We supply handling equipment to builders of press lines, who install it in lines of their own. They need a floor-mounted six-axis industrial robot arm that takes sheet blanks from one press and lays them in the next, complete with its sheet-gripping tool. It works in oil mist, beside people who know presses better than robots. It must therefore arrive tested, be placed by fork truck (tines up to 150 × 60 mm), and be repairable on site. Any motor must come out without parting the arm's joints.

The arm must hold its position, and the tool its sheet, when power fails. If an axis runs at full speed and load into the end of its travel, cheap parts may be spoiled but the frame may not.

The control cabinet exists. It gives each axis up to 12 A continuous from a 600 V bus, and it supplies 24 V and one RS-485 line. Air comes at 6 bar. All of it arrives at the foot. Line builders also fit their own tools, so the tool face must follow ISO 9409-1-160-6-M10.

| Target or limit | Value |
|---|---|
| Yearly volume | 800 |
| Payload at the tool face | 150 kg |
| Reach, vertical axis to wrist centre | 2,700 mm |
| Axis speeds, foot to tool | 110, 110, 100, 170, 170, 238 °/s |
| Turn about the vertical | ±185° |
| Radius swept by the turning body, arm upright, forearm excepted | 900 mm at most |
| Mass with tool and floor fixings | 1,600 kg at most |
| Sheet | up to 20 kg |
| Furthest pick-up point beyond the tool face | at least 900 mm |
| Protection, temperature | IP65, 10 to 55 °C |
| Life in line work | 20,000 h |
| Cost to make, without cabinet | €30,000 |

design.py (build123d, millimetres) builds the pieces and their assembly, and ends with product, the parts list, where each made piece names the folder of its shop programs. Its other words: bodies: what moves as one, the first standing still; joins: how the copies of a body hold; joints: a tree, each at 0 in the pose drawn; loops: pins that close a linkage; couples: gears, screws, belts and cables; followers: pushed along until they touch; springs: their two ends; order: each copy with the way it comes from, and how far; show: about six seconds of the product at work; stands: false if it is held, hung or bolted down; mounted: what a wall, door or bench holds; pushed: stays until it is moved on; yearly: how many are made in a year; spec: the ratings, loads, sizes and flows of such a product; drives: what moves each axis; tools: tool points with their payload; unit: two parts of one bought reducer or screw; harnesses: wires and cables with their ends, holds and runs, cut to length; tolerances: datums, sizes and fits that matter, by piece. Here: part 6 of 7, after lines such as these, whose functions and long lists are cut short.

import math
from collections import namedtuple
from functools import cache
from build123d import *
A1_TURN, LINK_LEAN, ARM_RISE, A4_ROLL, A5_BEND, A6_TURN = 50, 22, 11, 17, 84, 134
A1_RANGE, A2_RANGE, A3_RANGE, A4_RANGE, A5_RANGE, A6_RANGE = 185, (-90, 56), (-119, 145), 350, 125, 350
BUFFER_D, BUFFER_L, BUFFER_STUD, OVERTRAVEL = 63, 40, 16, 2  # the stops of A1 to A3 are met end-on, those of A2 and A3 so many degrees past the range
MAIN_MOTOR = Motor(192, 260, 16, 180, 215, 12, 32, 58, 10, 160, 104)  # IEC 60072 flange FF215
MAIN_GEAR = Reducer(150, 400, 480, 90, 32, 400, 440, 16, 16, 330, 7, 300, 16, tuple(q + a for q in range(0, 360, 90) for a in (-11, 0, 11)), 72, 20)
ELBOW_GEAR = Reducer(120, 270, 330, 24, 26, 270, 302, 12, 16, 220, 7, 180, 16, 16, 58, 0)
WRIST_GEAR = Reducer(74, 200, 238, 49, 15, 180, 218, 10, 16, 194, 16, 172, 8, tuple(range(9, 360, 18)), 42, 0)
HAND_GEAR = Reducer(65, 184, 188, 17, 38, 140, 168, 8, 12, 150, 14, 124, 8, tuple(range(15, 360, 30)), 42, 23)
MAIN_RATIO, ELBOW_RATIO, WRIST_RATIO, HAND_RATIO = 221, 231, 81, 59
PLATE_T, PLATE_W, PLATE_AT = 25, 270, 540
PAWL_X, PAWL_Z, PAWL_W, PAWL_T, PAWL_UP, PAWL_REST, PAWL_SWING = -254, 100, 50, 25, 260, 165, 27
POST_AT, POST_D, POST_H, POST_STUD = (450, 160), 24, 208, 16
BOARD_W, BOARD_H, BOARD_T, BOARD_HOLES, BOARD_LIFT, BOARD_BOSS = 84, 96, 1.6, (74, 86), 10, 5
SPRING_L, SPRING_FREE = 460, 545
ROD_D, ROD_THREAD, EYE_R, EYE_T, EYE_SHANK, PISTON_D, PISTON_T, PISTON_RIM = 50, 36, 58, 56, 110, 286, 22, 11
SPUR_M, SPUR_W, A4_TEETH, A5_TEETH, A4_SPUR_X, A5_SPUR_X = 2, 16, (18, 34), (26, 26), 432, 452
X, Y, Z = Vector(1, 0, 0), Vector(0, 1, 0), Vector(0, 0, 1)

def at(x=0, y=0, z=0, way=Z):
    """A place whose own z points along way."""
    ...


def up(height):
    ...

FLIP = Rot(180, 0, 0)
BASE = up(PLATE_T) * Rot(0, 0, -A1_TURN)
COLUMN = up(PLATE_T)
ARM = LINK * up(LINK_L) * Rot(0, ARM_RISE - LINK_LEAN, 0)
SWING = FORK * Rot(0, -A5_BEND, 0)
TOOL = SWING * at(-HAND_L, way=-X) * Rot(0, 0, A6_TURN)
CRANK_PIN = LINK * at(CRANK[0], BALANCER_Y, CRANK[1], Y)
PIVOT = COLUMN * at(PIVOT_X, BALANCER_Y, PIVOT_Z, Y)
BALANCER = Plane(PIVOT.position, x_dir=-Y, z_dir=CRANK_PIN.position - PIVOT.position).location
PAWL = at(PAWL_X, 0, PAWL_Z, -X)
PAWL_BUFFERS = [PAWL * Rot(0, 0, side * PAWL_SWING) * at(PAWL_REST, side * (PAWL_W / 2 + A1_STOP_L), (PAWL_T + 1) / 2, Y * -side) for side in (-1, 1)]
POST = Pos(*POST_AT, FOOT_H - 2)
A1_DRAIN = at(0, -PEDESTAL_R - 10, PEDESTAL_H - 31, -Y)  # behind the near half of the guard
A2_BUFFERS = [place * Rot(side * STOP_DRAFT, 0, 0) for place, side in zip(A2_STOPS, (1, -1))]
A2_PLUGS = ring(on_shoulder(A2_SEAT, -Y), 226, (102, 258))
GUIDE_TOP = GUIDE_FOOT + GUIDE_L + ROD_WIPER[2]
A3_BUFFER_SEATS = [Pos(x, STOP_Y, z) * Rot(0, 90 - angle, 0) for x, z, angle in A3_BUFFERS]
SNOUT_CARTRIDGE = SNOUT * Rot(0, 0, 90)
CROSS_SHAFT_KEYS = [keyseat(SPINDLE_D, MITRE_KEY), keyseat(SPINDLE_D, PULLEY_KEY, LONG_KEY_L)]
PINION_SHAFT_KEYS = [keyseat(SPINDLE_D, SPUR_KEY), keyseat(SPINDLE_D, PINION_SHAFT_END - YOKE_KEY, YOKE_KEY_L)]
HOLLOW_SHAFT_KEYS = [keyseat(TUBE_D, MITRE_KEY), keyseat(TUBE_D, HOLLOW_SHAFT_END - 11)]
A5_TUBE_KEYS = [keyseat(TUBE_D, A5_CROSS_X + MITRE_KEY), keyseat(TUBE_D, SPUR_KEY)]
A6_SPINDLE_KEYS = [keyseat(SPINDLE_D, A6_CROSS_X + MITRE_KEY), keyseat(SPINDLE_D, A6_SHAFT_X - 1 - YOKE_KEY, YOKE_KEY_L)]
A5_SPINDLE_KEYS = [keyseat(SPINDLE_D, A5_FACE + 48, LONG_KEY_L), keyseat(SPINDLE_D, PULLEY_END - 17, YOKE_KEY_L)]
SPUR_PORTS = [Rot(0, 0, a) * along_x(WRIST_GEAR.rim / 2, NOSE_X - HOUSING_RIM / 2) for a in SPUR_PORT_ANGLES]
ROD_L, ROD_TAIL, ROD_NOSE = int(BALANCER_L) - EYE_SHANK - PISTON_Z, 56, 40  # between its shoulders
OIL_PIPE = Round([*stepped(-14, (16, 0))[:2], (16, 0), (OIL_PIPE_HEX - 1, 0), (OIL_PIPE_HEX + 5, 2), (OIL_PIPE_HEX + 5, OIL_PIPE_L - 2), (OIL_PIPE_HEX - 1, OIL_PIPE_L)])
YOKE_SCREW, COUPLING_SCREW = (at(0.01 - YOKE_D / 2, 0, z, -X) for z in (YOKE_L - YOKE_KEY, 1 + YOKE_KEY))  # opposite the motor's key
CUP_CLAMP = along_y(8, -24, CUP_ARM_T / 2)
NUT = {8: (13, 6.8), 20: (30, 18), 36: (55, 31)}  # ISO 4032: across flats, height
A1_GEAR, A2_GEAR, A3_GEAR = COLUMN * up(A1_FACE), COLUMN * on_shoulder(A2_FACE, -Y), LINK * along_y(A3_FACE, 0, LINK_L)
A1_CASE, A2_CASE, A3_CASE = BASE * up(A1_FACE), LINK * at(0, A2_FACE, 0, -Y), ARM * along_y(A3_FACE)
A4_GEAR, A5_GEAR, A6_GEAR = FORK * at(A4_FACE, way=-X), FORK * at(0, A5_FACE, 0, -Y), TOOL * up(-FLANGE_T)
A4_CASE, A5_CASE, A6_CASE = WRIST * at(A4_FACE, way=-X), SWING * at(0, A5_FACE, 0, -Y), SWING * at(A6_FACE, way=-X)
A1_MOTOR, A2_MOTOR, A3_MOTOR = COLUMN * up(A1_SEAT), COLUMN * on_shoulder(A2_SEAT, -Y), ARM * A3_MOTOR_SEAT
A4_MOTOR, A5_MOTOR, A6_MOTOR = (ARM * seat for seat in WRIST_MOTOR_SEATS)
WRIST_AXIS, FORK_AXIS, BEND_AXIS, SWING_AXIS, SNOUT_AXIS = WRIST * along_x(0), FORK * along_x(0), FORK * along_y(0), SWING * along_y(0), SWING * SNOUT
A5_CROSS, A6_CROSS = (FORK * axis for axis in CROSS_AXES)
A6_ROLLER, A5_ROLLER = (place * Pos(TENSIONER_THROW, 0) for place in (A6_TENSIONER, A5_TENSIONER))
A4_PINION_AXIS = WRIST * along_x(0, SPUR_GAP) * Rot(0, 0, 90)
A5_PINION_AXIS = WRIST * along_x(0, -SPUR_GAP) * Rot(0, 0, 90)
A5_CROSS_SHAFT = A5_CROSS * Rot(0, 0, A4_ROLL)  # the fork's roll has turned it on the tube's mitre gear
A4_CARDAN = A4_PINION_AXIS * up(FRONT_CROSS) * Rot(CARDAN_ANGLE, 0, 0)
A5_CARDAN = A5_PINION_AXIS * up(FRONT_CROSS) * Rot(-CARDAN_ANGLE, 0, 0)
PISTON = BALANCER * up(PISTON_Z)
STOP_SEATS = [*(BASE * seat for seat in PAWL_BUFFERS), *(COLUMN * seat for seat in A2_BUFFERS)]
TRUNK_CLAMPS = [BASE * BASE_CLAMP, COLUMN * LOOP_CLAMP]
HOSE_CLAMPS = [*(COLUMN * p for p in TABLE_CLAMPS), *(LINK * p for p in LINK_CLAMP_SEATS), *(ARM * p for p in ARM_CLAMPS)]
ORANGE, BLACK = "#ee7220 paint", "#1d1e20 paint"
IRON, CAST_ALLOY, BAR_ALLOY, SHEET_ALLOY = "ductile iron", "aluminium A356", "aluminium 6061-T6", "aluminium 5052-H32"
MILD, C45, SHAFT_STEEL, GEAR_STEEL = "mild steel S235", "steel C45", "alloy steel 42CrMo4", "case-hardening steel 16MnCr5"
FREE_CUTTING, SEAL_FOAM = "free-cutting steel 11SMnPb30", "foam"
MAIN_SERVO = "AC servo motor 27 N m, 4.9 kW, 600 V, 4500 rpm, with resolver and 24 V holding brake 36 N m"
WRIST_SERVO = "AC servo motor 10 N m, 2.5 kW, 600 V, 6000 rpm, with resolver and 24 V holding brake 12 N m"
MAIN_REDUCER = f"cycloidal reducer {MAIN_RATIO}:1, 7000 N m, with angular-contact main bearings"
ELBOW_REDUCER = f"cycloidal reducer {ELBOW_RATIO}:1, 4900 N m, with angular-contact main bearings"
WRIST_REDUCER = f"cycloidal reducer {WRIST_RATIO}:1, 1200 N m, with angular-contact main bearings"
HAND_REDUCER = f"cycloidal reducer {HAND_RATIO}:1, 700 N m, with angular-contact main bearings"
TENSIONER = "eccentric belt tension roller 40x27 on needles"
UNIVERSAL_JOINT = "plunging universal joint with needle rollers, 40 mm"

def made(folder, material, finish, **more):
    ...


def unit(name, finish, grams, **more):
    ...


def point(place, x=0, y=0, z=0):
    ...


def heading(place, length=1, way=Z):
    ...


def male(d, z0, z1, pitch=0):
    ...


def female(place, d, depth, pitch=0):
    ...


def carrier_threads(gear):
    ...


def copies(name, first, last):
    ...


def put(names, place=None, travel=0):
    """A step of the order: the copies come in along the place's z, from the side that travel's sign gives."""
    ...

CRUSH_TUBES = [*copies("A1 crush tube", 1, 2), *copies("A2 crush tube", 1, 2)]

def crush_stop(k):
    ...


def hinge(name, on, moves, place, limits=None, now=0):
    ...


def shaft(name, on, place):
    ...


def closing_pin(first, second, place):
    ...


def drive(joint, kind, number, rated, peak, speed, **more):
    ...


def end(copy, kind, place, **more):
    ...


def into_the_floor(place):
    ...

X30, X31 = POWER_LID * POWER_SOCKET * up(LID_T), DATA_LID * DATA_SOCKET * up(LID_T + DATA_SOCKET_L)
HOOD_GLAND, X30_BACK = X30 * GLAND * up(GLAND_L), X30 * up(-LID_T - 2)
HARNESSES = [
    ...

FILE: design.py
    {"name": "Motor cable",  # to the cabinet, through the floor duct
     "ends": {"X30": end("Power socket-1", "heavy-duty", HOOD_GLAND, drawn="Power plug-1"), "duct": into_the_floor(HOOD_GLAND * up(85))},
     "runs": [["X30", 89, "duct"]], "cables": [{"kind": "grey 600 V motor cable", "d": 26, "from": "X30", "to": "duct", "amps": 12}]},
    {"name": "Data cable",
     "ends": {"X31": end("Data socket-1", "M23 12", X31), "duct": into_the_floor(X31 * up(220))},
     "runs": [["X31", 235, "duct"]], "cables": [{"kind": "screened data cable", "d": 8, "from": "X31", "to": "duct", "amps": 0.4}]},
]

product = {
    "name": "Six-axis industrial robot arm, 150 kg, with press-tending boom",
    "yearly": 800,
    "pieces": {
        "Base": made("base", IRON, ORANGE, threads=[female(POST, 12, 24), *(female(seat, 12, BUFFER_STUD + 3) for seat in PAWL_BUFFERS)]),
        "Column": made("column", IRON, ORANGE, threads=[*(female(seat, 12, BUFFER_STUD + 3) for seat in A2_BUFFERS), *(female(seat, 16, 16) for seat in A2_PLUGS)]),
        "Link arm": made("link_arm", CAST_ALLOY, ORANGE),
        "Forearm": made("forearm", CAST_ALLOY, ORANGE),
        "Wrist fork": made("wrist_fork", CAST_ALLOY, ORANGE),
        "Swing body": made("swing_body", CAST_ALLOY, ORANGE),
        "Balancer barrel": made("balancer_barrel", IRON, BLACK),
        "Connection box": made("connection_box", CAST_ALLOY, BLACK),
        "Interface box": made("interface_box", CAST_ALLOY, BLACK),
        "Wrist input housing": made("wrist_input_housing", BAR_ALLOY, ORANGE),
        "Wrist cap": made("wrist_cap", BAR_ALLOY, ORANGE),
        "Belt cover": made("belt_cover", SHEET_ALLOY, ORANGE),
        "Floor plate": made("floor_plate", MILD, "dark grey paint"),
        "Cable guard": made("cable_guard", "steel DC01", BLACK),
        "Fork pocket": made("fork_pocket", MILD, BLACK),
        "Pocket plate": made("pocket_plate", MILD, BLACK),
        "Pocket outrigger": made("pocket_outrigger", MILD, BLACK),
        "Balancer lid": made("balancer_lid", MILD, BLACK),
        "Power lid": made("power_lid", SHEET_ALLOY, BLACK),
        "Data lid": made("data_lid", SHEET_ALLOY, BLACK),
        "Interface plate": made("interface_plate", SHEET_ALLOY, "aluminium"),
        "Slot cover": made("slot_cover", SHEET_ALLOY, "aluminium"),
        "Box gasket": made("box_gasket", SEAL_FOAM, "black rubber"),
        "Interface gasket": made("interface_gasket", SEAL_FOAM, "black rubber"),
        "Belt cover gasket": made("belt_cover_gasket", "rubber NBR", "black rubber"),
        "Input pinion": made("input_pinion", GEAR_STEEL, "steel"),
        "A3 pinion": made("a3_pinion", GEAR_STEEL, "steel"),
        "A4 pinion": made("a4_pinion", GEAR_STEEL, "steel"),
        "A4 wheel": made("a4_wheel", GEAR_STEEL, "steel"),
        "A5 pinion": made("a5_pinion", GEAR_STEEL, "steel"),
        "A5 wheel": made("a5_wheel", GEAR_STEEL, "steel"),
        "Mitre gear": made("mitre_gear", GEAR_STEEL, "steel"),
        "Hollow mitre gear": made("hollow_mitre_gear", GEAR_STEEL, "steel"),
        "Small pulley": made("small_pulley", BAR_ALLOY, "aluminium"),
        "A5 pulley": made("a5_pulley", BAR_ALLOY, "aluminium"),
        "A6 pulley": made("a6_pulley", BAR_ALLOY, "aluminium"),
        "Mitre cartridge": made("mitre_cartridge", C45, "steel"),
        "Trunnion sleeve": made("trunnion_sleeve", C45, "steel"),
        "Neck sleeve": made("neck_sleeve", C45, "steel"),
        "Spring plate": made("spring_plate", C45, "steel"),
        "Cross shaft": made("cross_shaft", SHAFT_STEEL, "steel"),
        "Pinion shaft": made("pinion_shaft", SHAFT_STEEL, "steel"),
        "Hollow shaft": made("hollow_shaft", SHAFT_STEEL, "steel"),
        "A5 tube": made("a5_tube", SHAFT_STEEL, "steel"),
        "A5 spindle": made("a5_spindle", SHAFT_STEEL, "steel"),
        "A6 spindle": made("a6_spindle", SHAFT_STEEL, "steel"),
        "Drive shaft": made("drive_shaft", SHAFT_STEEL, "steel"),
        "Crank pin": made("crank_pin", SHAFT_STEEL, "steel"),
        "Tool flange": made("tool_flange", C45, "blackened steel"),
        "Balancer rod": made("balancer_rod", SHAFT_STEEL, "chrome", threads=[male(ROD_THREAD, ROD_L, ROD_L + ROD_NOSE), male(ROD_THREAD, 0, -ROD_TAIL)]),
        "Rod eye": made("rod_eye", C45, "blackened steel", threads=[female(at(-EYE_SHANK, way=-X), ROD_THREAD, ROD_NOSE + 5)]),
        "Gauge post": made("gauge_post", C45, "blackened steel", threads=[male(12, 0, -POST_STUD)]),
        "Gauge arm": made("gauge_arm", MILD, "zinc steel"),
        "Short gauge arm": made("short_gauge_arm", MILD, "zinc steel"),
        "Notch pin": made("notch_pin", C45, "blackened steel"),
        "Bearing plate": made("bearing_plate", "steel DC01", "zinc steel"),
        "Trailing stop": made("trailing_stop", SHAFT_STEEL, "steel"),
        "Eye retainer": made("eye_retainer", MILD, "zinc steel"),
        "Trunnion retainer": made("trunnion_retainer", MILD, "zinc steel"),
        "Trunnion cover": made("trunnion_cover", MILD, "zinc steel"),
        "A1 crush tube": made("a1_crush_tube", MILD, "zinc steel", threads=[male(12, 0, -BUFFER_STUD)]),
        "A2 crush tube": made("a2_crush_tube", MILD, "zinc steel", threads=[male(12, 0, -BUFFER_STUD)]),
        "Crush cap": made("crush_cap", MILD, "zinc steel"),
        "Oil pipe": made("oil_pipe", FREE_CUTTING, "blackened steel", threads=[male(16, 0, OIL_PIPE.outside[0][1])]),
        "Type plate": made("type_plate", SHEET_ALLOY, "aluminium"),
        "Pulley rim": made("pulley_rim", MILD, "zinc steel"),
        "Mitre shim": made("mitre_shim", "brass C260", "brass"),
        "Outer spring": made("outer_spring", "spring steel", "steel"),
        "Middle spring": made("middle_spring", "spring steel", "steel"),
        "Inner spring": made("inner_spring", "spring steel", "steel"),
        "Boom adapter": made("boom_adapter", C45, "zinc steel"),
        "Boom frame": made("boom_frame", BAR_ALLOY, "aluminium"),
        "Cross bar": made("cross_bar", BAR_ALLOY, "aluminium"),
        "Boom shoe": made("boom_shoe", C45, "steel"),
        "Resolver board": made("resolver_board", "FR4", "green plastic"),
        "Main motor": unit(MAIN_SERVO, BLACK, 6500),
        "Main stator": unit(MAIN_SERVO, "copper", 9500),
        "Main rotor": unit(MAIN_SERVO, "steel", 6500, threads=[female(up(-MAIN_MOTOR.reach) * FLIP, 10, 26)]),
        "Main brake": unit(MAIN_SERVO, "zinc steel", 3200),
        "Main resolver": unit(MAIN_SERVO, "steel", 300),
        "Wrist motor": unit(WRIST_SERVO, BLACK, 3100),
        "Wrist stator": unit(WRIST_SERVO, "copper", 4300),
        "Wrist rotor": unit(WRIST_SERVO, "steel", 2900),
        "Wrist brake": unit(WRIST_SERVO, "zinc steel", 1400),
        "Wrist resolver": unit(WRIST_SERVO, "steel", 300),
        "Main reducer case": unit(MAIN_REDUCER, "dark grey paint", 42000),
        "Main reducer carrier": unit(MAIN_REDUCER, "dark grey paint", 66000, threads=carrier_threads(MAIN_GEAR)),
        "Main reducer bearing": unit(MAIN_REDUCER, "steel", 4200),
        "Main reducer seal": unit(MAIN_REDUCER, "black rubber", 300, material="rubber"),
        "Elbow reducer case": unit(ELBOW_REDUCER, "dark grey paint", 21000),
        "Elbow reducer carrier": unit(ELBOW_REDUCER, "dark grey paint", 27000, threads=carrier_threads(ELBOW_GEAR)),
        "Elbow reducer bearing": unit(ELBOW_REDUCER, "steel", 1700),
        "Elbow reducer seal": unit(ELBOW_REDUCER, "black rubber", 150, material="rubber"),
        "A4 reducer case": unit(WRIST_REDUCER, ORANGE, 6500),
        "A4 reducer carrier": unit(WRIST_REDUCER, ORANGE, 7200),
        "Wrist reducer bearing": unit(WRIST_REDUCER, "steel", 430),
        "Wrist reducer seal": unit(WRIST_REDUCER, "black rubber", 60, material="rubber"),
        "A5 reducer case": unit(WRIST_REDUCER, ORANGE, 7000),
        "A5 reducer carrier": unit(WRIST_REDUCER, ORANGE, 7500, threads=carrier_threads(WRIST_GEAR)),
        "A6 reducer case": unit(HAND_REDUCER, ORANGE, 5600),
        "A6 reducer carrier": unit(HAND_REDUCER, ORANGE, 3600, threads=carrier_threads(HAND_GEAR)),
        "A6 reducer bearing": unit(HAND_REDUCER, "steel", 290),
        "A6 reducer seal": unit(HAND_REDUCER, "black rubber", 40, material="rubber"),
        "Main reducer input": unit(MAIN_REDUCER, "steel", 2800),
        "Elbow reducer input": unit(ELBOW_REDUCER, "steel", 1400),
        "A4 reducer input": unit(WRIST_REDUCER, "steel", 480),
        "A5 reducer input": unit(WRIST_REDUCER, "steel", 650),
        "A6 reducer input": unit(HAND_REDUCER, "steel", 750),
        "Small bearing inner": unit("deep-groove ball bearing 6002-2RS C3 15x32x9", "steel", 11),
        "Small bearing outer": unit("deep-groove ball bearing 6002-2RS C3 15x32x9", "steel", 19),
        "Tube bearing inner": unit("deep-groove ball bearing 6005-2RS C3 25x47x12", "steel", 30),
        "Tube bearing outer": unit("deep-groove ball bearing 6005-2RS C3 25x47x12", "steel", 50),
        "Pulley bearing inner": unit("deep-groove ball bearing 6302-2RS C3 15x42x13", "steel", 28),
        "Pulley bearing outer": unit("deep-groove ball bearing 6302-2RS C3 15x42x13", "steel", 54),
        "Hub bearing inner": unit("deep-groove ball bearing 6305-2RS C3 25x62x17", "steel", 80),
        "Hub bearing outer": unit("deep-groove ball bearing 6305-2RS C3 25x62x17", "steel", 150),
        "Cheek bearing inner": unit("deep-groove ball bearing 61820-2RS C3 100x125x13", "steel", 155),
        "Cheek bearing outer": unit("deep-groove ball bearing 61820-2RS C3 100x125x13", "steel", 155),
        "Eye bearing inner": unit("cylindrical roller bearing SL04 5010 50x80x40", "steel", 250),
        "Eye bearing outer": unit("cylindrical roller bearing SL04 5010 50x80x40", "steel", 510),
        "Trunnion bearing inner": unit("cylindrical roller bearing SL04 5020 100x150x67", "steel", 1970),
        "Trunnion bearing outer": unit("cylindrical roller bearing SL04 5020 100x150x67", "steel", 1970),
        "Wrist yoke": unit(UNIVERSAL_JOINT, "steel", 360),
        "Motor yoke": unit(UNIVERSAL_JOINT, "steel", 310, threads=[female(YOKE_SCREW, 6, 8)]),
        "Joint head": unit(UNIVERSAL_JOINT, "steel", 190),
        "Shaft seal": unit("radial shaft seal 55x72x8 FKM", "black rubber", 30, material="rubber"),  # rubber over a steel ring
        "Small seal": unit("radial shaft seal 20x28x6 FKM", "black rubber", 4, material="rubber"),
        "Hub seal": unit("radial shaft seal 30x42x7 FKM", "black rubber", 9, material="rubber"),
        "Rod wiper": unit("rod wiper 50x60x7 NBR in a steel case", "black rubber", 15, material="rubber"),
        "Carrier O-ring": unit("O-ring 260x4 NBR 70", "black rubber", 13, material="rubber"),
        "Cartridge O-ring": unit("O-ring 57x2.5 FKM 75", "black rubber", 2, material="rubber"),
        "Sealing ring": unit("copper sealing ring DIN 7603 A 16x20x1.5", "copper", 1.4),
        "Needle bearing": unit("drawn-cup needle roller bearing HK 1512 15x21x12", "steel", 11),
        "Rod guide": unit("self-lubricating bronze guide bush with graphite plugs 50x60x40", "bronze", 300),
        "Key": unit("parallel key DIN 6885 A 5x5x14", "steel", 3),
        "Yoke key": unit("parallel key DIN 6885 A 5x5x22", "steel", 4),
        "Long key": unit("parallel key DIN 6885 A 5x5x40", "steel", 8),
        "Spindle coupling": unit("keyed sleeve coupling 15/15", "steel", 330),
        "Motor coupling": unit("keyed sleeve coupling 15/24", "steel", 370, threads=[female(COUPLING_SCREW, 6, 8)]),
        "A5 belt": unit("toothed belt AT5, 5 mm pitch, high-flex cords, 25 wide, 750 long", "#b5a878 plastic", 64),
        "A6 belt": unit("toothed belt AT5, 5 mm pitch, high-flex cords, 25 wide, 610 long", "#b5a878 plastic", 52),
        "Stop buffer": unit("polyurethane stop buffer 63x40 between steel plates, with M12 stud", "black plastic", 330, threads=[male(12, 0, -BUFFER_STUD)]),  # plates and pad are drawn as one
        "Wrist buffer": unit("polyurethane stop buffer 30x10 with M8 stud", "black plastic", 20, threads=[male(8, 0, -10)]),
        "Stop pad": unit("polyurethane stop buffer 50x10 with M8 stud", "black plastic", 55, threads=[male(8, 0, -10)]),
        "Zero gauge": unit("mastering gauge cartridge M12 with sprung pin and cap", BLACK, 45, threads=[male(12, 0, -10)]),
        "Oil plug": unit("magnetic oil plug M16 with sealing ring", "zinc steel", 45, threads=[male(16, 0, -12)]),
        "Drain valve": unit("oil drain valve M16 with hose nipple and cap", "brass", 75, threads=[male(16, 0, -12)]),
        "Pivot cap": unit("domed sealing cap 136", ORANGE, 290, material="rubber"),  # rubber over a steel cup
        "Hatch cap": unit("sealing cap 92", "black rubber", 45, material="rubber"),  # rubber over a steel cup
        "Blind grommet": unit("blind grommet 70", "black rubber", 50, material="rubber"),
        "Port plug": unit("blind grommet 32", "black rubber", 11, material="rubber"),
        "Trunk clamp": unit("conduit clamp half, 58 mm", "black plastic", 48),
        "Hose clamp": unit("conduit clamp half, 46 mm", "black plastic", 38),
        "Power socket": unit("heavy-duty bulkhead socket 24 B, 42 contacts and two first-make earth terminals, 690 V 25 A", "light grey paint", 350),
        "Power plug": unit("heavy-duty hood 24 B of the motor cable", "light grey paint", 520),
        "Data socket": unit("M23 panel socket, 12 poles", "nickel", 90, threads=[male(20, 0, -18, 1.5)]),
        "Signal socket": unit("M12 panel socket, 5 poles", "nickel", 40, threads=[male(20, 0, -18, 1.5)]),
        "Air inlet": unit("bulkhead push-in air fitting M20, 8 mm hose", "nickel", 85, threads=[male(20, 0, -18, 1.5)]),
        "Earth stud": unit("earth stud M8 / M6 with nut", "brass", 18, threads=[male(8, 0, -10)]),  # stud and nut are drawn as one
        "Hose clip": unit("clip for hose and cable, on a stud M6", "black plastic", 6, threads=[male(6, 0, -6)]),
        "Air outlet": unit("push-in union with hose-break valve for 8 mm hose, and 5-pole cable coupler, on a stud M8", "nickel", 80, threads=[male(8, 0, -8)]),
        "Board post": unit("hexagon spacer M3x10, male and female", "brass", 2, threads=[male(3, 0, -6), female(up(BOARD_LIFT), 3, 7)]),
        "Cup arm": unit("cup holder with split clamp for 25 mm bar", "aluminium", 70, threads=[female(CUP_CLAMP * up(-9), 5, 7)]),
        "Suction cup": unit("bellows suction cup 56 with flow check valve, on a stem M8", "light grey plastic", 95, threads=[male(8, -10, -28)]),
        "Vacuum ejector": unit("compact vacuum ejector 24 V 3 W with normally open suction valve, blow-off valve, non-return valve, vacuum switch and silencer", "dark grey plastic", 220),
        "Pawl screw": unit("shoulder screw M24, 12.9, shoulder 32x26, with thread lock", "blackened steel", 450, threads=[male(24, 0, -28)]),
        "Tensioner hub": unit(TENSIONER, "steel", 130),
        "Tensioner roller": unit(TENSIONER, "steel", 100),
        "Tensioner spacer": unit("spacer sleeve 6.6x14x31", "zinc steel", 29),
        "Power grommet": unit("slit multi-hole EMC grommet 50 of conductive rubber, for 7 cables", "black rubber", 22, material="rubber"),
        "Data grommet": unit("slit multi-hole EMC grommet 50 of conductive rubber, for 6 cables", "black rubber", 30, material="rubber"),
        "Interface grommet": unit("slit multi-hole grommet 50, for a hose and a cable", "black rubber", 30, material="rubber"),
        "Ear screw": {"bought": "ISO7380 M6x12", "finish": "zinc steel"},
        "Pulley screw with thread lock": {"bought": "ISO7380 M6x16"},
        "Set screw with thread lock": {"bought": "ISO4026 M6x8"},
        "Pulley washer": unit("large washer 6.4x20x1.6", "zinc steel", 4),
        "Foot washer": {"bought": "ISO7089 M24"},
        "Shoe pin": {"bought": "ISO2338 8x20"},
        "Guard screw": {"bought": "ISO7380 M6x12", "finish": "blackened steel"},
        "Thread plug": {"bought": "ISO4026 M8x8", "finish": "blackened steel"},
        "Filler plug": unit("screw plug M16 with sealing ring", ORANGE, 45, threads=[male(16, 0, -12)]),
        "Grease plug": unit("screw plug M10 with sealing ring", ORANGE, 9, threads=[male(10, 0, -8)]),
        "Oil screw with thread sealant": {"bought": "ISO4026 M8x8"},
        "Cover screw with thread lock": {"bought": "ISO10642 M6x20"},
        "Elbow washer": {"bought": "ISO7089 M16"},  # 300 HV
        "Gauge dowel": {"bought": "ISO2338 5x16"},
        "Screw M8x25 with thread lock": {"bought": "ISO4762 M8x25"},
        "Nut M8": {"bought": "ISO4032 M8"},
        "Anchor nut": {"bought": "ISO4032 M20"},
        "Rod nut": unit("hexagon lock nut M36, class 10", "steel", 390, threads=[female(up(NUT[ROD_THREAD][1]), ROD_THREAD, NUT[ROD_THREAD][1])]),
        "Panel nut": unit("lock nut M20x1.5", "nickel", 15, threads=[female(up(5), 20, 5, 1.5)]),
        "Anchor stud": unit("resin anchor stud M20 (its end above the floor)", "zinc steel", 130, threads=[male(20, 0, PLATE_T + 22)]),  # its 170 mm in the floor are left off
        "Locating pin": {"bought": "ISO2338 20x55"},
        "Flange pin": {"bought": "ISO2338 10x24"},
        "Screw M24x70": unit("socket cap screw M24x70, 10.9", "blackened steel", 390, threads=[male(24, 0, -70)]),
        "Screw M16x65": {"bought": "ISO4762 M16x65"},
        "Screw M16x40": {"bought": "ISO4762 M16x40"},
        "Screw M6x80": {"bought": "ISO4762 M6x80"},
        "Screw M6x65": {"bought": "ISO4762 M6x65"},
        "Screw M10x70 with thread lock": {"bought": "ISO4762 M10x70"},
        "Screw M12x35": {"bought": "ISO4762 M12x35"},
        "Screw M12x50": {"bought": "ISO4762 M12x50"},
        "Screw M16x35 with thread lock": {"bought": "ISO4762 M16x35"},
        "Screw M16x40 with thread lock": {"bought": "ISO4762 M16x40"},
        "Screw M6x16": {"bought": "ISO4762 M6x16"},
        "Screw M8x30": {"bought": "ISO4762 M8x30"},
        "Screw M8x25": {"bought": "ISO4762 M8x25"},
        "Painted screw M10x35": {"bought": "ISO4762 M10x35", "finish": ORANGE},
        "Screw M6x25": {"bought": "ISO4762 M6x25"},
        "Painted screw M8x55": {"bought": "ISO4762 M8x55", "finish": ORANGE},
        "Screw M6x25 with thread lock": {"bought": "ISO4762 M6x25"},
        "Screw M6x60 with thread lock": {"bought": "ISO4762 M6x60"},
        "Screw M5x16": {"bought": "ISO4762 M5x16"},
        "Screw M10x80": {"bought": "ISO4762 M10x80"},
        "Painted screw M10x50": {"bought": "ISO4762 M10x50", "finish": ORANGE},
        "Screw M10x30": {"bought": "ISO4762 M10x30"},
        "Screw M8x20": {"bought": "ISO4762 M8x20"},
        "Screw M3x6": {"bought": "ISO4762 M3x6"},
        "Screw M4x8": {"bought": "ISO4762 M4x8"},
        "Screw M8x16": {"bought": "ISO4762 M8x16"},
        "Screw M16x45": {"bought": "ISO4762 M16x45"},
        "Screw M10x25 with thread lock": {"bought": "ISO4762 M10x25"},  # 12.9
        "Screw M10x35": {"bought": "ISO4762 M10x35"},
        "Screw M10x45": {"bought": "ISO4762 M10x45"},
        "Screw M8x40": {"bought": "ISO4762 M8x40"},
        "Screw M5x35": {"bought": "ISO4762 M5x35"},
    },
    "bodies": {
        "base": [*copies("Floor plate", 1, 4), *copies("Anchor stud", 1, 12), *copies("Anchor nut", 1, 12), *copies("Locating pin", 1, 2), "Base-1", "Drain valve-1",
            *copies("Screw M24x70", 1, 8), "Pawl screw-1", "Main reducer case-1", *copies("Main reducer bearing", 1, 2),
            "Main reducer seal-1", *copies("Screw M16x40", 1, 16), *copies("Trunk clamp", 1, 2), *copies("Screw M6x80", 1, 2), "Earth stud-3", "Earth stud-5",
            "Gauge post-1", *copies("Connection box", 1, 2), "Interface box-1", *copies("Screw M8x20", 1, 12), "Power grommet-1", "Data grommet-1",
            *copies("Board post", 1, 4), "Resolver board-1", *copies("Screw M3x6", 1, 8), "Power lid-1", "Power socket-1", *copies("Screw M4x8", 1, 4), "Data lid-1",
            "Data socket-1", *copies("Panel nut", 1, 3), "Interface plate-1", "Air inlet-1", *copies("Port plug", 1, 3), *copies("Box gasket", 1, 2),
            *copies("Screw M5x16", 15, 26), "Interface gasket-1", "Power plug-1", *copies("Cable guard", 1, 2), *copies("Guard screw", 1, 8),
            *copies("Foot washer", 1, 8), "Interface grommet-1", "Signal socket-1", "Type plate-1", *copies("A1 crush tube", 1, 2), *copies("Crush cap", 1, 2),
            *copies("Stop pad", 1, 2)],
        "trailing stop": ["Trailing stop-1"],
        "column": [*copies("Main reducer carrier", 1, 2), "Column-1", *copies("Trunnion bearing outer", 1, 2), *copies("Trunk clamp", 3, 4),
            *copies("Hose clamp", 1, 4), *copies("Screw M6x80", 3, 4), *copies("Screw M6x65", 1, 4), *copies("Screw M16x65", 1, 24), *copies("Shaft seal", 1, 2),
            *copies("Main motor", 1, 2), *copies("Main stator", 1, 2), *copies("Main brake", 1, 2), *copies("Main resolver", 1, 2), *copies("Screw M12x35", 1, 8),
            "Filler plug-1", "Filler plug-3", *copies("Oil plug", 1, 2), "Pivot cap-1", "Earth stud-1", "Slot cover-1", "Blind grommet-1",
            *copies("Screw M8x16", 1, 4), "Pocket plate-1", *copies("Fork pocket", 1, 2), *copies("Screw M16x40", 33, 35), "Pocket outrigger-1",
            *copies("Screw M16x45", 1, 3), "Zero gauge-1", *copies("Ear screw", 1, 2), *copies("A2 crush tube", 1, 2), *copies("Crush cap", 3, 4), *copies("Stop pad", 3, 4),
            "Trunnion cover-1", *copies("Cover screw with thread lock", 1, 8), *copies("Carrier O-ring", 1, 2), *copies("Sealing ring", 1, 2), *copies("Oil pipe", 1, 2)],
        "A1 rotor": ["Main reducer input-1", "Main rotor-1", "Input pinion-1", "Screw M10x70 with thread lock-1"],
        "balancer": [*copies("Trunnion bearing inner", 1, 2), "Balancer barrel-1", "Rod guide-1", "Outer spring-1", "Middle spring-1", "Inner spring-1",
            "Balancer lid-1", *copies("Screw M12x35", 13, 16), "Trunnion retainer-1", "Screw M16x40 with thread lock-1", "Rod wiper-1"],
        "link arm": ["Link arm-1", "Crank pin-1", "Main reducer case-2", *copies("Main reducer bearing", 3, 4), "Main reducer seal-2", *copies("Screw M16x40", 17, 32),
            "Elbow reducer carrier-1", *copies("Screw M16x65", 25, 40), "Eye bearing inner-1", "Eye retainer-1", "Screw M16x35 with thread lock-1",
            *copies("Hose clamp", 5, 8), *copies("Screw M6x65", 5, 8), *copies("Zero gauge", 2, 3), *copies("Screw M8x30", 1, 8), "Earth stud-4",
            *copies("Elbow washer", 1, 16), "Filler plug-4"],
        "A2 rotor": ["Main reducer input-2", "Main rotor-2", "Input pinion-2", "Screw M10x70 with thread lock-2"],
        "forearm": ["Forearm-1", *copies("Thread plug", 1, 5), "Elbow reducer case-1", *copies("Elbow reducer bearing", 1, 2), "Elbow reducer seal-1",
            *copies("Screw M12x50", 1, 16), *copies("Stop buffer", 1, 2), "Filler plug-2", "Shaft seal-3", "Main motor-3", "Main stator-3", "Main brake-3",
            "Main resolver-3", *copies("Screw M12x35", 9, 12), "Wrist input housing-1", "Tube bearing outer-3", *copies("Small bearing outer", 4, 6),
            *copies("Pulley bearing outer", 4, 5), *copies("Oil screw with thread sealant", 1, 2),
            "A4 reducer case-1", *copies("Wrist reducer bearing", 3, 4), "Wrist reducer seal-2", *copies("Painted screw M10x50", 1, 16), *copies("Wrist motor", 1, 3),
            *copies("Wrist stator", 1, 3), *copies("Wrist brake", 1, 3), *copies("Wrist resolver", 1, 3), *copies("Screw M10x30", 1, 12), "Air outlet-1", "Hatch cap-1",
            *copies("Hose clamp", 9, 12), *copies("Screw M6x65", 9, 12), "Earth stud-2", *copies("Small seal", 3, 5), "Bearing plate-1",
            *copies("Screw M5x16", 33, 36)],
        "A3 rotor": ["Elbow reducer input-1", "Main rotor-3", "A3 pinion-1", "Screw M10x70 with thread lock-3"],
        "balancer rod": ["Balancer rod-1", "Spring plate-1", "Rod nut-1", "Rod eye-1", "Eye bearing outer-1"],
        "fork": [*copies("Mitre cartridge", 1, 2), *copies("Pulley bearing outer", 1, 2), *copies("Small bearing outer", 1, 2), "Neck sleeve-1", "Tube bearing outer-1",
            "Cheek bearing outer-1", "A5 reducer carrier-1", "A6 belt-1", "A5 belt-1", "Wrist fork-1", *copies("Wrist buffer", 1, 2), *copies("Mitre shim", 2, 3),
            *copies("Screw M6x16", 3, 6), "Wrist cap-1", *copies("Painted screw M8x55", 1, 20), *copies("Tensioner hub", 1, 2),
            "Screw M6x25 with thread lock-1", "Tensioner spacer-1", "Screw M6x60 with thread lock-1", "Belt cover gasket-1", "Belt cover-1",
            *copies("Screw M5x16", 1, 14), "A4 reducer carrier-1", *copies("Screw M10x80", 1, 12), "Hose clip-1", *copies("Oil plug", 3, 4),
            *copies("Zero gauge", 4, 5), *copies("Small seal", 1, 2), "Gauge arm-1", *copies("Gauge dowel", 1, 2), "Screw M8x25 with thread lock-1",
            *copies("Cartridge O-ring", 1, 2)],
        "A5 cross shaft": ["Pulley bearing inner-1", "Small bearing inner-1", "Cross shaft-1", "Key-1", "Long key-1", "Mitre gear-1", "Small pulley-2"],
        "A6 cross shaft": ["Pulley bearing inner-2", "Small bearing inner-2", "Cross shaft-2", "Key-2", "Long key-2", "Mitre gear-2", "Small pulley-1"],
        "swing body": ["Mitre cartridge-3", "Pulley bearing outer-3", "Small bearing outer-3", "Trunnion sleeve-1", "Cheek bearing inner-1", "Hub bearing outer-1",
            "Tube bearing outer-2", "Swing body-1", "Mitre shim-1", *copies("Screw M6x16", 1, 2), "A6 reducer case-1", *copies("A6 reducer bearing", 1, 2),
            "A6 reducer seal-1", *copies("Screw M8x30", 9, 20), "A5 reducer case-1", *copies("Wrist reducer bearing", 1, 2), "Wrist reducer seal-1",
            *copies("Painted screw M10x35", 1, 14), *copies("Screw M6x25", 1, 6), "Grease plug-1", "Zero gauge-6", "Short gauge arm-1", "Hub seal-1", "Notch pin-1",
            *copies("Gauge dowel", 3, 4), "Screw M8x25 with thread lock-2"],
        "A6 input": ["Pulley bearing inner-3", "Small bearing inner-3", "Cross shaft-3", "Key-3", "Long key-3", "Mitre gear-3", "A6 reducer input-1"],
        "A6 rotor": ["A6 spindle-1", "Key-4", *copies("Key", 11, 12), "Yoke key-4", "Mitre gear-4", "Small bearing inner-6", "Drive shaft-1", "Spindle coupling-1",
            "Motor coupling-1", "Wrist rotor-3", "Set screw with thread lock-3"],
        "A5 tube": ["Tube bearing inner-1", "Tube bearing inner-3", "A5 tube-1", "Needle bearing-1", "Key-5", "Key-10", "Hollow mitre gear-1", "A5 wheel-1"],
        "A6 hollow shaft": ["Hub bearing inner-1", "Tube bearing inner-2", "Hollow shaft-1", "Small bearing outer-7", *copies("Key", 6, 7), "Hollow mitre gear-2",
            "A6 pulley-1", *copies("Pulley rim", 1, 2)],
        "flange": ["A6 reducer carrier-1", "Tool flange-1", *copies("Screw M8x25", 1, 12), "Flange pin-1", "Boom adapter-1", "Boom shoe-1", "Boom frame-1",
            *copies("Screw M10x45", 1, 4), *copies("Cross bar", 1, 3), *copies("Screw M8x40", 1, 6), *copies("Cup arm", 1, 6), *copies("Screw M5x16", 27, 32),
            *copies("Suction cup", 1, 6), *copies("Nut M8", 1, 6), "Vacuum ejector-1", *copies("Screw M5x35", 1, 2), *copies("Screw M10x35", 1, 4),
            *copies("Screw M10x25 with thread lock", 1, 4), *copies("Shoe pin", 1, 2)],
        "A5 input": ["A5 reducer input-1", "A5 spindle-1", "Long key-4", "Yoke key-3", "A5 pulley-1", *copies("Pulley rim", 3, 4), "Small bearing inner-7",
            "Pulley washer-1", "Pulley screw with thread lock-1"],
        "A4 pinion": ["Pulley bearing inner-4", "Small bearing inner-4", "Pinion shaft-1", "Key-8", "Yoke key-1", "A4 pinion-1", "Wrist yoke-1"],
        "A5 pinion": ["Pulley bearing inner-5", "Small bearing inner-5", "Pinion shaft-2", "Key-9", "Yoke key-2", "A5 pinion-1", "Wrist yoke-2"],
        "A6 tension roller": ["Tensioner roller-1"],
        "A5 tension roller": ["Tensioner roller-2"],
        "A4 input": ["A4 reducer input-1", "A4 wheel-1"],
        "A4 drive shaft": ["Drive shaft-2", *copies("Key", 13, 14), *copies("Joint head", 1, 2)],
        "A4 rotor": ["Motor yoke-1", "Wrist rotor-1", "Set screw with thread lock-1"],
        "A5 drive shaft": ["Drive shaft-3", *copies("Key", 15, 16), *copies("Joint head", 3, 4)],
        "A5 rotor": ["Motor yoke-2", "Wrist rotor-2", "Set screw with thread lock-2"],
    },
    "joins": [  # the welds are MAG fillets; every pressed hub that carries torque also has a key
        ["Trunnion bearing outer-1", "Column-1", "press"], ["Trunnion bearing outer-2", "Column-1", "press"],
        ["Shaft seal-1", "Column-1", "press"], ["Crank pin-1", "Link arm-1", "press"],
        ["Shaft seal-2", "Column-1", "press"], ["Shaft seal-3", "Elbow reducer case-1", "press"],
        ["Eye bearing outer-1", "Rod eye-1", "press"], ["Rod guide-1", "Balancer barrel-1", "press"],
        ["Pivot cap-1", "Column-1", "press"], ["Pulley bearing outer-1", "Mitre cartridge-1", "press"],
        ["Small bearing outer-1", "Mitre cartridge-1", "press"], ["Mitre gear-1", "Cross shaft-1", "press"],
        ["Pulley bearing inner-1", "Cross shaft-1", "press"], ["Small bearing inner-1", "Cross shaft-1", "press"],
        ["Pulley bearing outer-2", "Mitre cartridge-2", "press"], ["Small bearing outer-2", "Mitre cartridge-2", "press"],
        ["Mitre gear-2", "Cross shaft-2", "press"], ["Pulley bearing inner-2", "Cross shaft-2", "press"],
        ["Small bearing inner-2", "Cross shaft-2", "press"], ["Pulley bearing outer-3", "Mitre cartridge-3", "press"],
        ["Small bearing outer-3", "Mitre cartridge-3", "press"], ["Mitre gear-3", "Cross shaft-3", "press"],
        ["Pulley bearing inner-3", "Cross shaft-3", "press"], ["Small bearing inner-3", "Cross shaft-3", "press"],
        ["Mitre gear-4", "A6 spindle-1", "press"], ["Tube bearing outer-1", "Neck sleeve-1", "press"],
        ["A5 tube-1", "Tube bearing inner-1", "press"], ["Needle bearing-1", "A5 tube-1", "press"],
        ["Hollow mitre gear-1", "A5 tube-1", "press"], ["Cheek bearing inner-1", "Trunnion sleeve-1", "press"],
        ["Cheek bearing outer-1", "Wrist fork-1", "press"], ["Hub bearing outer-1", "Trunnion sleeve-1", "press"],
        ["Tube bearing outer-2", "Trunnion sleeve-1", "press"], ["Hub bearing inner-1", "Hollow shaft-1", "press"],
        ["Tube bearing inner-2", "Hollow shaft-1", "press"], ["Hub seal-1", "Trunnion sleeve-1", "press"],
        ["Hollow mitre gear-2", "Hollow shaft-1", "press"], ["Notch pin-1", "Swing body-1", "press"],
        ["Small bearing outer-7", "A6 pulley-1", "press"], ["Pulley rim-1", "A6 pulley-1", "press"],
        ["Pulley rim-2", "A6 pulley-1", "press"], ["A5 pulley-1", "A5 spindle-1", "press"],
        ["Pulley rim-3", "A5 pulley-1", "press"], ["Pulley rim-4", "A5 pulley-1", "press"],
        ["Tube bearing outer-3", "Wrist input housing-1", "press"], ["Tube bearing inner-3", "A5 tube-1", "press"],
        ["Pulley bearing outer-4", "Wrist input housing-1", "press"], ["Small bearing outer-4", "Wrist input housing-1", "press"],
        ["Pulley bearing inner-4", "Pinion shaft-1", "press"], ["Small bearing inner-4", "Pinion shaft-1", "press"],
        ["A4 pinion-1", "Pinion shaft-1", "press"], ["Pulley bearing outer-5", "Wrist input housing-1", "press"],
        ["Small bearing outer-5", "Wrist input housing-1", "press"], ["Pulley bearing inner-5", "Pinion shaft-2", "press"],
        ["Small bearing inner-5", "Pinion shaft-2", "press"], ["A5 pinion-1", "Pinion shaft-2", "press"],
        ["Neck sleeve-1", "Wrist fork-1", "press"], ["Small pulley-1", "Cross shaft-2", "press"],
        ["Small pulley-2", "Cross shaft-1", "press"], ["A4 wheel-1", "A4 reducer input-1", "press"],
        ["Small bearing inner-7", "A5 spindle-1", "press"], ["Small bearing outer-6", "Wrist input housing-1", "press"],
        ["Small bearing inner-6", "A6 spindle-1", "press"], ["Spindle coupling-1", "Drive shaft-1", "press"],
        ["Motor coupling-1", "Drive shaft-1", "press"], ["Joint head-1", "Drive shaft-2", "press"],
        ["Joint head-2", "Drive shaft-2", "press"], ["Joint head-3", "Drive shaft-3", "press"],
        ["Joint head-4", "Drive shaft-3", "press"], ["Hatch cap-1", "Forearm-1", "press"],
        ["Power grommet-1", "Connection box-1", "press"], ["Data grommet-1", "Connection box-2", "press"],
        ["Port plug-1", "Interface plate-1", "snap"], ["Port plug-2", "Interface plate-1", "snap"],
        ["Port plug-3", "Interface plate-1", "snap"], ["Interface grommet-1", "Interface box-1", "press"],
        ["Blind grommet-1", "Slot cover-1", "snap"], ["Fork pocket-1", "Pocket plate-1", "weld"],
        ["Fork pocket-2", "Pocket outrigger-1", "weld"], ["Cup arm-1", "Cross bar-1", "clamp"],
        ["Cup arm-2", "Cross bar-1", "clamp"], ["Cup arm-3", "Cross bar-2", "clamp"],
        ["Cup arm-4", "Cross bar-2", "clamp"], ["Cup arm-5", "Cross bar-3", "clamp"],
        ["Cup arm-6", "Cross bar-3", "clamp"], ["Rod wiper-1", "Balancer barrel-1", "press"],
        ["Small seal-1", "Mitre cartridge-1", "press"], ["Small seal-2", "Mitre cartridge-2", "press"],
        *([seal, "Wrist input housing-1", "press"] for seal in copies("Small seal", 3, 5)),
        ["A6 pulley-1", "Hollow shaft-1", "glue"], ["A5 wheel-1", "A5 tube-1", "glue"],  # keyed, and slid on with retaining compound, so that no press loads the bearings
        ["Shoe pin-1", "Boom shoe-1", "press"], ["Shoe pin-2", "Boom shoe-1", "press"],  # m6 in H7, tapped in
        *([f"Gauge dowel-{k}", "Wrist fork-1" if k < 3 else "Swing body-1", "press"] for k in range(1, 5)),  # m6 in H7, tapped in
        *([f"Crush cap-{k}", tube, "press"] for k, tube in enumerate(CRUSH_TUBES, 1)),
        *([f"Cartridge O-ring-{k}", f"Mitre cartridge-{k}", "snap"] for k in (1, 2)),  # stretched into their grooves
        ["Locating pin-1", "Floor plate-1", "press"],  # m6 in H7, tapped in
        ["Locating pin-2", "Floor plate-3", "press"],  # m6 in H7, tapped in

        ["Flange pin-1", "Tool flange-1", "press"],  # m6 in H7, tapped in, and shut in by the boom
        ["Power plug-1", "Power socket-1", "press"],  # only its contacts are pressed: the socket's two levers latch the hood
    ],
    "joints": [
        hinge("A1", "base", "column", A1_GEAR, (-A1_RANGE, A1_RANGE), A1_TURN),
        hinge("A2", "column", "link arm", A2_GEAR * FLIP, A2_RANGE, LINK_LEAN),
        hinge("A3", "link arm", "forearm", A3_GEAR * FLIP, A3_RANGE, 90 + LINK_LEAN - ARM_RISE),
        hinge("A4", "forearm", "fork", A4_GEAR * FLIP, (-A4_RANGE, A4_RANGE), A4_ROLL),
        hinge("A5", "fork", "swing body", A5_GEAR, (-A5_RANGE, A5_RANGE), A5_BEND),
        hinge("A6", "swing body", "flange", A6_GEAR, (-A6_RANGE, A6_RANGE), A6_TURN),
        hinge("trailing stop", "base", "trailing stop", BASE * PAWL, (-PAWL_SWING, PAWL_SWING), PAWL_SWING),
        shaft("balancer", "column", PIVOT),
        {"name": "balancer rod", "type": "slide", "on": "balancer", "moves": "balancer rod", "at": point(BALANCER, z=GUIDE_TOP), "axis": heading(BALANCER)},
        shaft("A1 rotor", "column", A1_MOTOR), shaft("A2 rotor", "column", A2_MOTOR), shaft("A3 rotor", "forearm", A3_MOTOR),
        shaft("A4 input", "forearm", WRIST_AXIS), shaft("A4 pinion", "forearm", A4_PINION_AXIS),
        shaft("A4 drive shaft", "forearm", A4_CARDAN), shaft("A4 rotor", "forearm", A4_MOTOR),
        shaft("A5 input", "fork", BEND_AXIS), shaft("A5 cross shaft", "fork", A5_CROSS), shaft("A5 tube", "fork", WRIST_AXIS),
        shaft("A5 pinion", "forearm", A5_PINION_AXIS), shaft("A5 drive shaft", "forearm", A5_CARDAN), shaft("A5 rotor", "forearm", A5_MOTOR),
        shaft("A6 input", "swing body", SNOUT_AXIS), shaft("A6 hollow shaft", "swing body", SWING_AXIS),
        shaft("A6 cross shaft", "fork", A6_CROSS),
        shaft("A6 rotor", "fork", A6_MOTOR),  # its motor stands on the forearm, on the A4 line; its turn is counted from the fork
        shaft("A5 tension roller", "fork", A5_ROLLER), shaft("A6 tension roller", "fork", A6_ROLLER),
    ],
    "loops": [
        closing_pin("balancer rod", "link arm", CRANK_PIN),
    ],
    "couples": [
        {"follows": "A1 rotor", "drive": "A1", "ratio": -MAIN_RATIO, "between": ["Main reducer input-1", "Main reducer case-1"], "unit": True},
        {"follows": "A2 rotor", "drive": "A2", "ratio": -MAIN_RATIO, "between": ["Main reducer input-2", "Main reducer case-2"], "unit": True},
        {"follows": "A3 rotor", "drive": "A3", "ratio": -ELBOW_RATIO, "between": ["Elbow reducer input-1", "Elbow reducer carrier-1"], "unit": True},
        {"follows": "A4 input", "drive": "A4", "ratio": -WRIST_RATIO, "between": ["A4 reducer input-1", "A4 reducer carrier-1"], "unit": True},
        {"follows": "A4 pinion", "drive": "A4 input", "ratio": -A4_TEETH[1] / A4_TEETH[0], "between": ["A4 pinion-1", "A4 wheel-1"]},
        {"follows": "A4 drive shaft", "drive": "A4 pinion", "ratio": 1, "between": ["Joint head-1", "Wrist yoke-1"]},  # a shaft's two joints cancel their 1% ripple
        {"follows": "A4 rotor", "drive": "A4 drive shaft", "ratio": 1, "between": ["Motor yoke-1", "Joint head-2"]},
        {"follows": "A5 input", "drive": "A5", "ratio": -WRIST_RATIO, "between": ["A5 reducer input-1", "A5 reducer case-1"], "unit": True},
        {"follows": "A5 cross shaft", "drive": "A5 input", "between": ["Small pulley-2", "A5 pulley-1"], "belt": "A5 belt-1"},
        {"follows": "A5 tension roller", "drive": "A5 cross shaft", "between": ["Tensioner roller-2", "Small pulley-2"], "belt": "A5 belt-1", "crossed": True},  # runs on the belt's back
        {"follows": "A5 tube", "drive": "A5 cross shaft", "ratio": -1, "between": ["Hollow mitre gear-1", "Mitre gear-1"]},
        {"follows": "A5 pinion", "drive": "A5 tube", "ratio": -A5_TEETH[1] / A5_TEETH[0], "between": ["A5 pinion-1", "A5 wheel-1"]},  # A4 turns it too
        {"follows": "A5 drive shaft", "drive": "A5 pinion", "ratio": 1, "between": ["Joint head-3", "Wrist yoke-2"]},
        {"follows": "A5 rotor", "drive": "A5 drive shaft", "ratio": 1, "between": ["Motor yoke-2", "Joint head-4"]},
        {"follows": "A6 input", "drive": "A6", "ratio": -HAND_RATIO, "between": ["A6 reducer input-1", "A6 reducer carrier-1"], "unit": True},
        {"follows": "A6 hollow shaft", "drive": "A6 input", "ratio": -1, "between": ["Hollow mitre gear-2", "Mitre gear-3"]},
        {"follows": "A6 cross shaft", "drive": "A6 hollow shaft", "between": ["Small pulley-1", "A6 pulley-1"], "belt": "A6 belt-1"},  # A5 turns it too
        {"follows": "A6 tension roller", "drive": "A6 cross shaft", "between": ["Tensioner roller-1", "Small pulley-1"], "belt": "A6 belt-1", "crossed": True},  # runs on the belt's back
        {"follows": "A6 rotor", "drive": "A6 cross shaft", "ratio": -1, "between": ["Mitre gear-4", "Mitre gear-2"]},
    ],
    "followers": [{"joint": "trailing stop", "between": ["Trailing stop-1", "Column-1"], "pushed": True}],
    "springs": [{"copy": name, "from": ["balancer rod", point(PISTON)], "to": ["balancer", point(PISTON, z=SPRING_L)]}
                for name in ("Outer spring-1", "Middle spring-1", "Inner spring-1")],  # 6 to 29 kN; 5,500 N m on A2 with the link arm level
    "drives": [  # weight and payload ask 8,900 N m of A2 at most; the counterbalance leaves the drive 4,900 at most
        drive("A1", "Main", 1, 5000, 11000, 110), drive("A2", "Main", 2, 5000, 13000, 110), drive("A3", "Main", 3, 4900, 9800, 100),
        drive("A4", "Wrist", 1, 1200, 2400, 170), drive("A5", "Wrist", 2, 1200, 2400, 170, **{"with": "A4"}),
        drive("A6", "Wrist", 3, 700, 1400, 238, **{"with": "A4"}),  # its motor turns with A5 as well
    ],
    "tools": [{"on": "Tool flange-1", "at": point(TOOL), "payload_kg": 150}],
    "harnesses": HARNESSES,
    "order": [
        put(copies("Floor plate", 1, 4)),  # they lie loose until they are pinned and bolted to the base, and are then the jig for their anchors
        put(["Locating pin-1"], BASE, 40),
        put(["Locating pin-2"], BASE, 40),
        put(["Base-1"], BASE, 80),
        put(copies("Foot washer", 1, 8), BASE, 110),
        put(copies("Screw M24x70", 1, 8), BASE, 170),
        put(copies("Anchor stud", 1, 12), BASE, 40),
        put(copies("Anchor nut", 1, 12), BASE, 40),
        put(["Drain valve-1"], BASE * A1_DRAIN, 20),
        crush_stop(1), crush_stop(2),
        *({"put": [f"@stop {k}"], "path": [heading(STOP_SEATS[k - 1], 20), [0, 0, 160]]} for k in (1, 2)),
        put(["Trailing stop-1"], BASE, 220),
        {"put": ["Pawl screw-1"], "path": [heading(BASE * PAWL, 60), [0, 0, 200]]},
        put(["Main reducer case-1", *copies("Main reducer bearing", 1, 2), "Main reducer seal-1", "Main reducer carrier-1", "Main reducer input-1"], BASE, 140),
        put(copies("Screw M16x40", 1, 16), BASE, 160),
        put(["Trunk clamp-1"], TRUNK_CLAMPS[0], 30),
        put(["Gauge post-1"], BASE, 25),
        crush_stop(3), crush_stop(4),
        {"group": "column", "steps": [
            put(["Column-1"]),
            put(["Trunnion bearing inner-1", "Trunnion bearing outer-1"], PIVOT, 150),
            put(["Trunnion bearing inner-2", "Trunnion bearing outer-2"], PIVOT, 150),
            put(["Trunnion cover-1"], PIVOT, 20),
            put(copies("Cover screw with thread lock", 1, 8), PIVOT, 30),
            put(["Carrier O-ring-1"], A1_GEAR, -80),  # stuck in its groove with grease
            put(["Carrier O-ring-2"], A2_GEAR, -220),
            put(["Trunk clamp-3"], TRUNK_CLAMPS[1], 30),
            put(["Hose clamp-1"], HOSE_CLAMPS[0], 30),
            put(["Hose clamp-2"], HOSE_CLAMPS[1], 30),
            *(put([f"@stop {k}"], STOP_SEATS[k - 1], 20) for k in (3, 4)),
            put(["Zero gauge-1"], COLUMN, 30),
        ]},
        put(["@column"], COLUMN, 120),
        put(copies("Screw M16x65", 1, 12), COLUMN, 700),
        put(["Shaft seal-1"], A1_MOTOR, 700),
        {"group": "A1 motor", "steps": [
            put(["Main motor-1", "Main stator-1", "Main brake-1", "Main resolver-1", "Main rotor-1"]),
            put(["Input pinion-1"], A1_MOTOR, -70),
            put(["Screw M10x70 with thread lock-1"], A1_MOTOR, -80),
        ]},
        put(["@A1 motor"], A1_MOTOR, 760),
        put(copies("Screw M12x35", 1, 4), A1_MOTOR, 650),
        put(["Filler plug-1"], COLUMN, 700),
        {"group": "link arm", "steps": [
            put(["Link arm-1"]),
            put(["Crank pin-1"], CRANK_PIN, 100),
            put(copies("Screw M8x30", 1, 8), CRANK_PIN, 100),
            put(["Main reducer case-2", *copies("Main reducer bearing", 3, 4), "Main reducer seal-2", "Main reducer carrier-2", "Main reducer input-2"], A2_CASE, 50),
            put(copies("Screw M16x40", 17, 32), A2_CASE, 160),
            put(copies("Zero gauge", 2, 3), CRANK_PIN, 30),
        ]},
        put(["@link arm"], A2_GEAR, -450),
        put(copies("Screw M16x65", 13, 24), A2_MOTOR, 380),
        put(copies("Sealing ring", 1, 2), A2_MOTOR, 320),
        put(copies("Oil pipe", 1, 2), A2_MOTOR, 320),
        put(copies("Oil plug", 1, 2), A2_MOTOR, 140),
        put(["Shaft seal-2"], A2_MOTOR, 700),
        {"group": "A2 motor", "steps": [
            put(["Main motor-2", "Main stator-2", "Main brake-2", "Main resolver-2", "Main rotor-2"]),
            put(["Input pinion-2"], A2_MOTOR, -70),
            put(["Screw M10x70 with thread lock-2"], A2_MOTOR, -80),
        ]},
        put(["@A2 motor"], A2_MOTOR, 760),
        put(copies("Screw M12x35", 5, 8), A2_MOTOR, 650),
        {"group": "A3 reducer", "steps": [
            put(["Elbow reducer case-1", *copies("Elbow reducer bearing", 1, 2), "Elbow reducer seal-1", "Elbow reducer carrier-1", "Elbow reducer input-1"]),
            put(["Shaft seal-3"], A3_CASE, -20),
        ]},
        {"group": "forearm", "steps": [
            put(["Forearm-1"]),
            put(copies("Thread plug", 1, 2), A3_CASE, -15),
            put(copies("Thread plug", 3, 5), A3_CASE, 15),
            put(["@A3 reducer"], A3_CASE, 210),
            put(copies("Screw M12x50", 1, 16), A3_CASE, 90),
            *(put([f"Stop buffer-{k}"], ARM * seat, 20) for k, seat in enumerate(A3_BUFFER_SEATS, 1)),
            put(["Filler plug-2"], ARM, 30),
        ]},
        put(["@forearm"], A3_CASE, -80),
        put(copies("Elbow washer", 1, 16), A3_GEAR, 120),
        put(copies("Screw M16x65", 25, 40), A3_GEAR, 180),
        put(["Filler plug-4"], A3_GEAR, 120),
        {"group": "A3 motor", "steps": [
            put(["Main motor-3", "Main stator-3", "Main brake-3", "Main resolver-3", "Main rotor-3"]),
            put(["A3 pinion-1"], A3_MOTOR, -70),
            put(["Screw M10x70 with thread lock-3"], A3_MOTOR, -80),
        ]},
        put(["@A3 motor"], A3_MOTOR, 760),
        put(copies("Screw M12x35", 9, 12), A3_MOTOR, 650),
        put(["Filler plug-3"], COLUMN, 20),
        {"group": "A5 cross shaft", "steps": [  # each hub is pressed on with the other end of its shaft on the anvil
            put(["Mitre cartridge-1"]),
            put(["Cartridge O-ring-1"], A5_CROSS, -70),
            put(["Small seal-1"], A5_CROSS, 30),
            put(["Pulley bearing inner-1", "Pulley bearing outer-1"], A5_CROSS, 20),
            put(["Cross shaft-1"], A5_CROSS, -150),
            put(["Small bearing inner-1", "Small bearing outer-1"], A5_CROSS, -40),
            put(["Key-1"], A5_CROSS_SHAFT * CROSS_SHAFT_KEYS[0].at, 8),
            put(["Long key-1"], A5_CROSS_SHAFT * CROSS_SHAFT_KEYS[1].at, 8),
            put(["Mitre gear-1"], A5_CROSS, -30),
            put(["Small pulley-2"], A5_CROSS, 70),
        ]},
        {"group": "A6 cross shaft", "steps": [
            put(["Mitre cartridge-2"]),
            put(["Cartridge O-ring-2"], A6_CROSS, -70),
            put(["Small seal-2"], A6_CROSS, 30),
            put(["Pulley bearing inner-2", "Pulley bearing outer-2"], A6_CROSS, 20),
            put(["Cross shaft-2"], A6_CROSS, -150),
            put(["Small bearing inner-2", "Small bearing outer-2"], A6_CROSS, -40),
            put(["Key-2"], A6_CROSS * CROSS_SHAFT_KEYS[0].at, 8),
            put(["Long key-2"], A6_CROSS * CROSS_SHAFT_KEYS[1].at, 8),
            put(["Mitre gear-2"], A6_CROSS, -30),
            put(["Small pulley-1"], A6_CROSS, 70),
        ]},
        {"group": "A6 input shaft", "steps": [
            put(["Mitre cartridge-3"]),
            put(["Pulley bearing inner-3", "Pulley bearing outer-3"], SWING * SNOUT_CARTRIDGE, 20),
            put(["Cross shaft-3"], SWING * SNOUT_CARTRIDGE, -150),
            put(["Small bearing inner-3", "Small bearing outer-3"], SWING * SNOUT_CARTRIDGE, -40),
            put(["Key-3"], SNOUT_AXIS * CROSS_SHAFT_KEYS[0].at, 8),
            put(["Long key-3"], SNOUT_AXIS * CROSS_SHAFT_KEYS[1].at, 8),
            put(["Mitre gear-3"], SWING * SNOUT_CARTRIDGE, -30),
        ]},
        {"group": "A5 tube", "steps": [
            put(["Neck sleeve-1"]),
            put(["Tube bearing inner-1", "Tube bearing outer-1"], FORK_AXIS, -20),
            put(["A5 tube-1"], FORK_AXIS, 140),
            put(["Needle bearing-1"], FORK_AXIS, -20),
            put(["Key-5"], WRIST_AXIS * A5_TUBE_KEYS[0].at, 8),
            put(["Hollow mitre gear-1"], FORK_AXIS, -80),
            put(["A6 spindle-1"], FORK_AXIS, 290),
            put(["Key-4"], FORK_AXIS * A6_SPINDLE_KEYS[0].at, 8),
            put(["Mitre gear-4"], FORK_AXIS, -30),
        ]},
        {"group": "trunnion", "steps": [
            put(["Trunnion sleeve-1"]),
            put(["Cheek bearing inner-1", "Cheek bearing outer-1"], SWING_AXIS, -80),
            put(["Hub seal-1"], SWING_AXIS, 35),
            put(["Hub bearing inner-1", "Hub bearing outer-1"], SWING_AXIS, 20),
            put(["Hollow shaft-1"], SWING_AXIS, -110),
            put(["Tube bearing inner-2", "Tube bearing outer-2"], SWING_AXIS, -40),
            put(["Key-6"], SWING_AXIS * HOLLOW_SHAFT_KEYS[0].at, 8),
            put(["Key-7"], SWING_AXIS * HOLLOW_SHAFT_KEYS[1].at, 8),
            put(["Hollow mitre gear-2"], SWING_AXIS, -30),
        ]},
        {"group": "swing body", "steps": [
            put(["Swing body-1"]),
            put(["Notch pin-1"], A5_CASE, 25),
            put(["Mitre shim-1"], SWING * SNOUT_CARTRIDGE, 60),
            put(["@A6 input shaft"], SWING * SNOUT_CARTRIDGE, 150),
            put(copies("Screw M6x16", 1, 2), SWING * SNOUT_CARTRIDGE, 70),
            put(["A6 reducer case-1", *copies("A6 reducer bearing", 1, 2), "A6 reducer seal-1", "A6 reducer carrier-1", "A6 reducer input-1"], A6_CASE, 60),
            put(copies("Screw M8x30", 9, 20), A6_CASE, 80),
            put(["Tool flange-1"], TOOL, 20),
            put(copies("Screw M8x25", 1, 12), TOOL, 45),
            put(["Flange pin-1"], TOOL, 20),
            put(["A5 reducer case-1", *copies("Wrist reducer bearing", 1, 2), "Wrist reducer seal-1", "A5 reducer carrier-1", "A5 reducer input-1"], A5_CASE, 80),
            put(copies("Painted screw M10x35", 1, 14), A5_CASE, 90),
        ]},
        {"group": "A5 spindle", "steps": [
            put(["A5 spindle-1"]),
            put(["Long key-4"], BEND_AXIS * A5_SPINDLE_KEYS[0].at, 8),
        ]},
        {"group": "A6 pulley", "steps": [
            put(["A6 pulley-1"]),
            put(["Pulley rim-1"], SWING_AXIS, -10),
            put(["A6 belt-1"], SWING_AXIS, 35),
            put(["Pulley rim-2"], SWING_AXIS, 10),
        ]},
        {"group": "A5 pulley", "steps": [
            put(["A5 pulley-1"]),
            put(["Pulley rim-3"], BEND_AXIS, -10),
            put(["A5 belt-1"], BEND_AXIS, 35),
            put(["Pulley rim-4"], BEND_AXIS, 10),
        ]},
        {"group": "wrist input", "steps": [
            put(["Wrist input housing-1"]),
            *(put([f"Oil screw with thread sealant-{k}"], WRIST_AXIS * port, 15) for k, port in enumerate(SPUR_PORTS, 1)),
            put(copies("Small seal", 3, 5), WRIST_AXIS, 25),
            put(["Tube bearing inner-3", "Tube bearing outer-3"], WRIST_AXIS, -80),
            put(["Pulley bearing inner-4", "Pulley bearing outer-4"], A4_PINION_AXIS, -80),
            put(["Pinion shaft-1"], A4_PINION_AXIS, 110),
            put(["Small bearing inner-4", "Small bearing outer-4"], A4_PINION_AXIS, 45),
            {"put": ["Key-8"], "path": [heading(A4_PINION_AXIS * PINION_SHAFT_KEYS[0].at, 8), heading(A4_PINION_AXIS, -60)]},
            put(["Yoke key-1"], A4_PINION_AXIS * PINION_SHAFT_KEYS[1].at, 8),
            put(["A4 pinion-1"], A4_PINION_AXIS, -70),
            put(["Pulley bearing inner-5", "Pulley bearing outer-5"], A5_PINION_AXIS, -80),
            put(["Pinion shaft-2"], A5_PINION_AXIS, 110),
            put(["Small bearing inner-5", "Small bearing outer-5"], A5_PINION_AXIS, 45),
            {"put": ["Key-9"], "path": [heading(A5_PINION_AXIS * PINION_SHAFT_KEYS[0].at, 8), heading(A5_PINION_AXIS, -60)]},
            put(["Yoke key-2"], A5_PINION_AXIS * PINION_SHAFT_KEYS[1].at, 8),
            put(["A5 pinion-1"], A5_PINION_AXIS, -70),
        ]},
        {"group": "A4 reducer", "steps": [
            put(["A4 reducer case-1", *copies("Wrist reducer bearing", 3, 4), "Wrist reducer seal-2", "A4 reducer carrier-1", "A4 reducer input-1"]),
            put(["A4 wheel-1"], WRIST_AXIS, 25),
        ]},
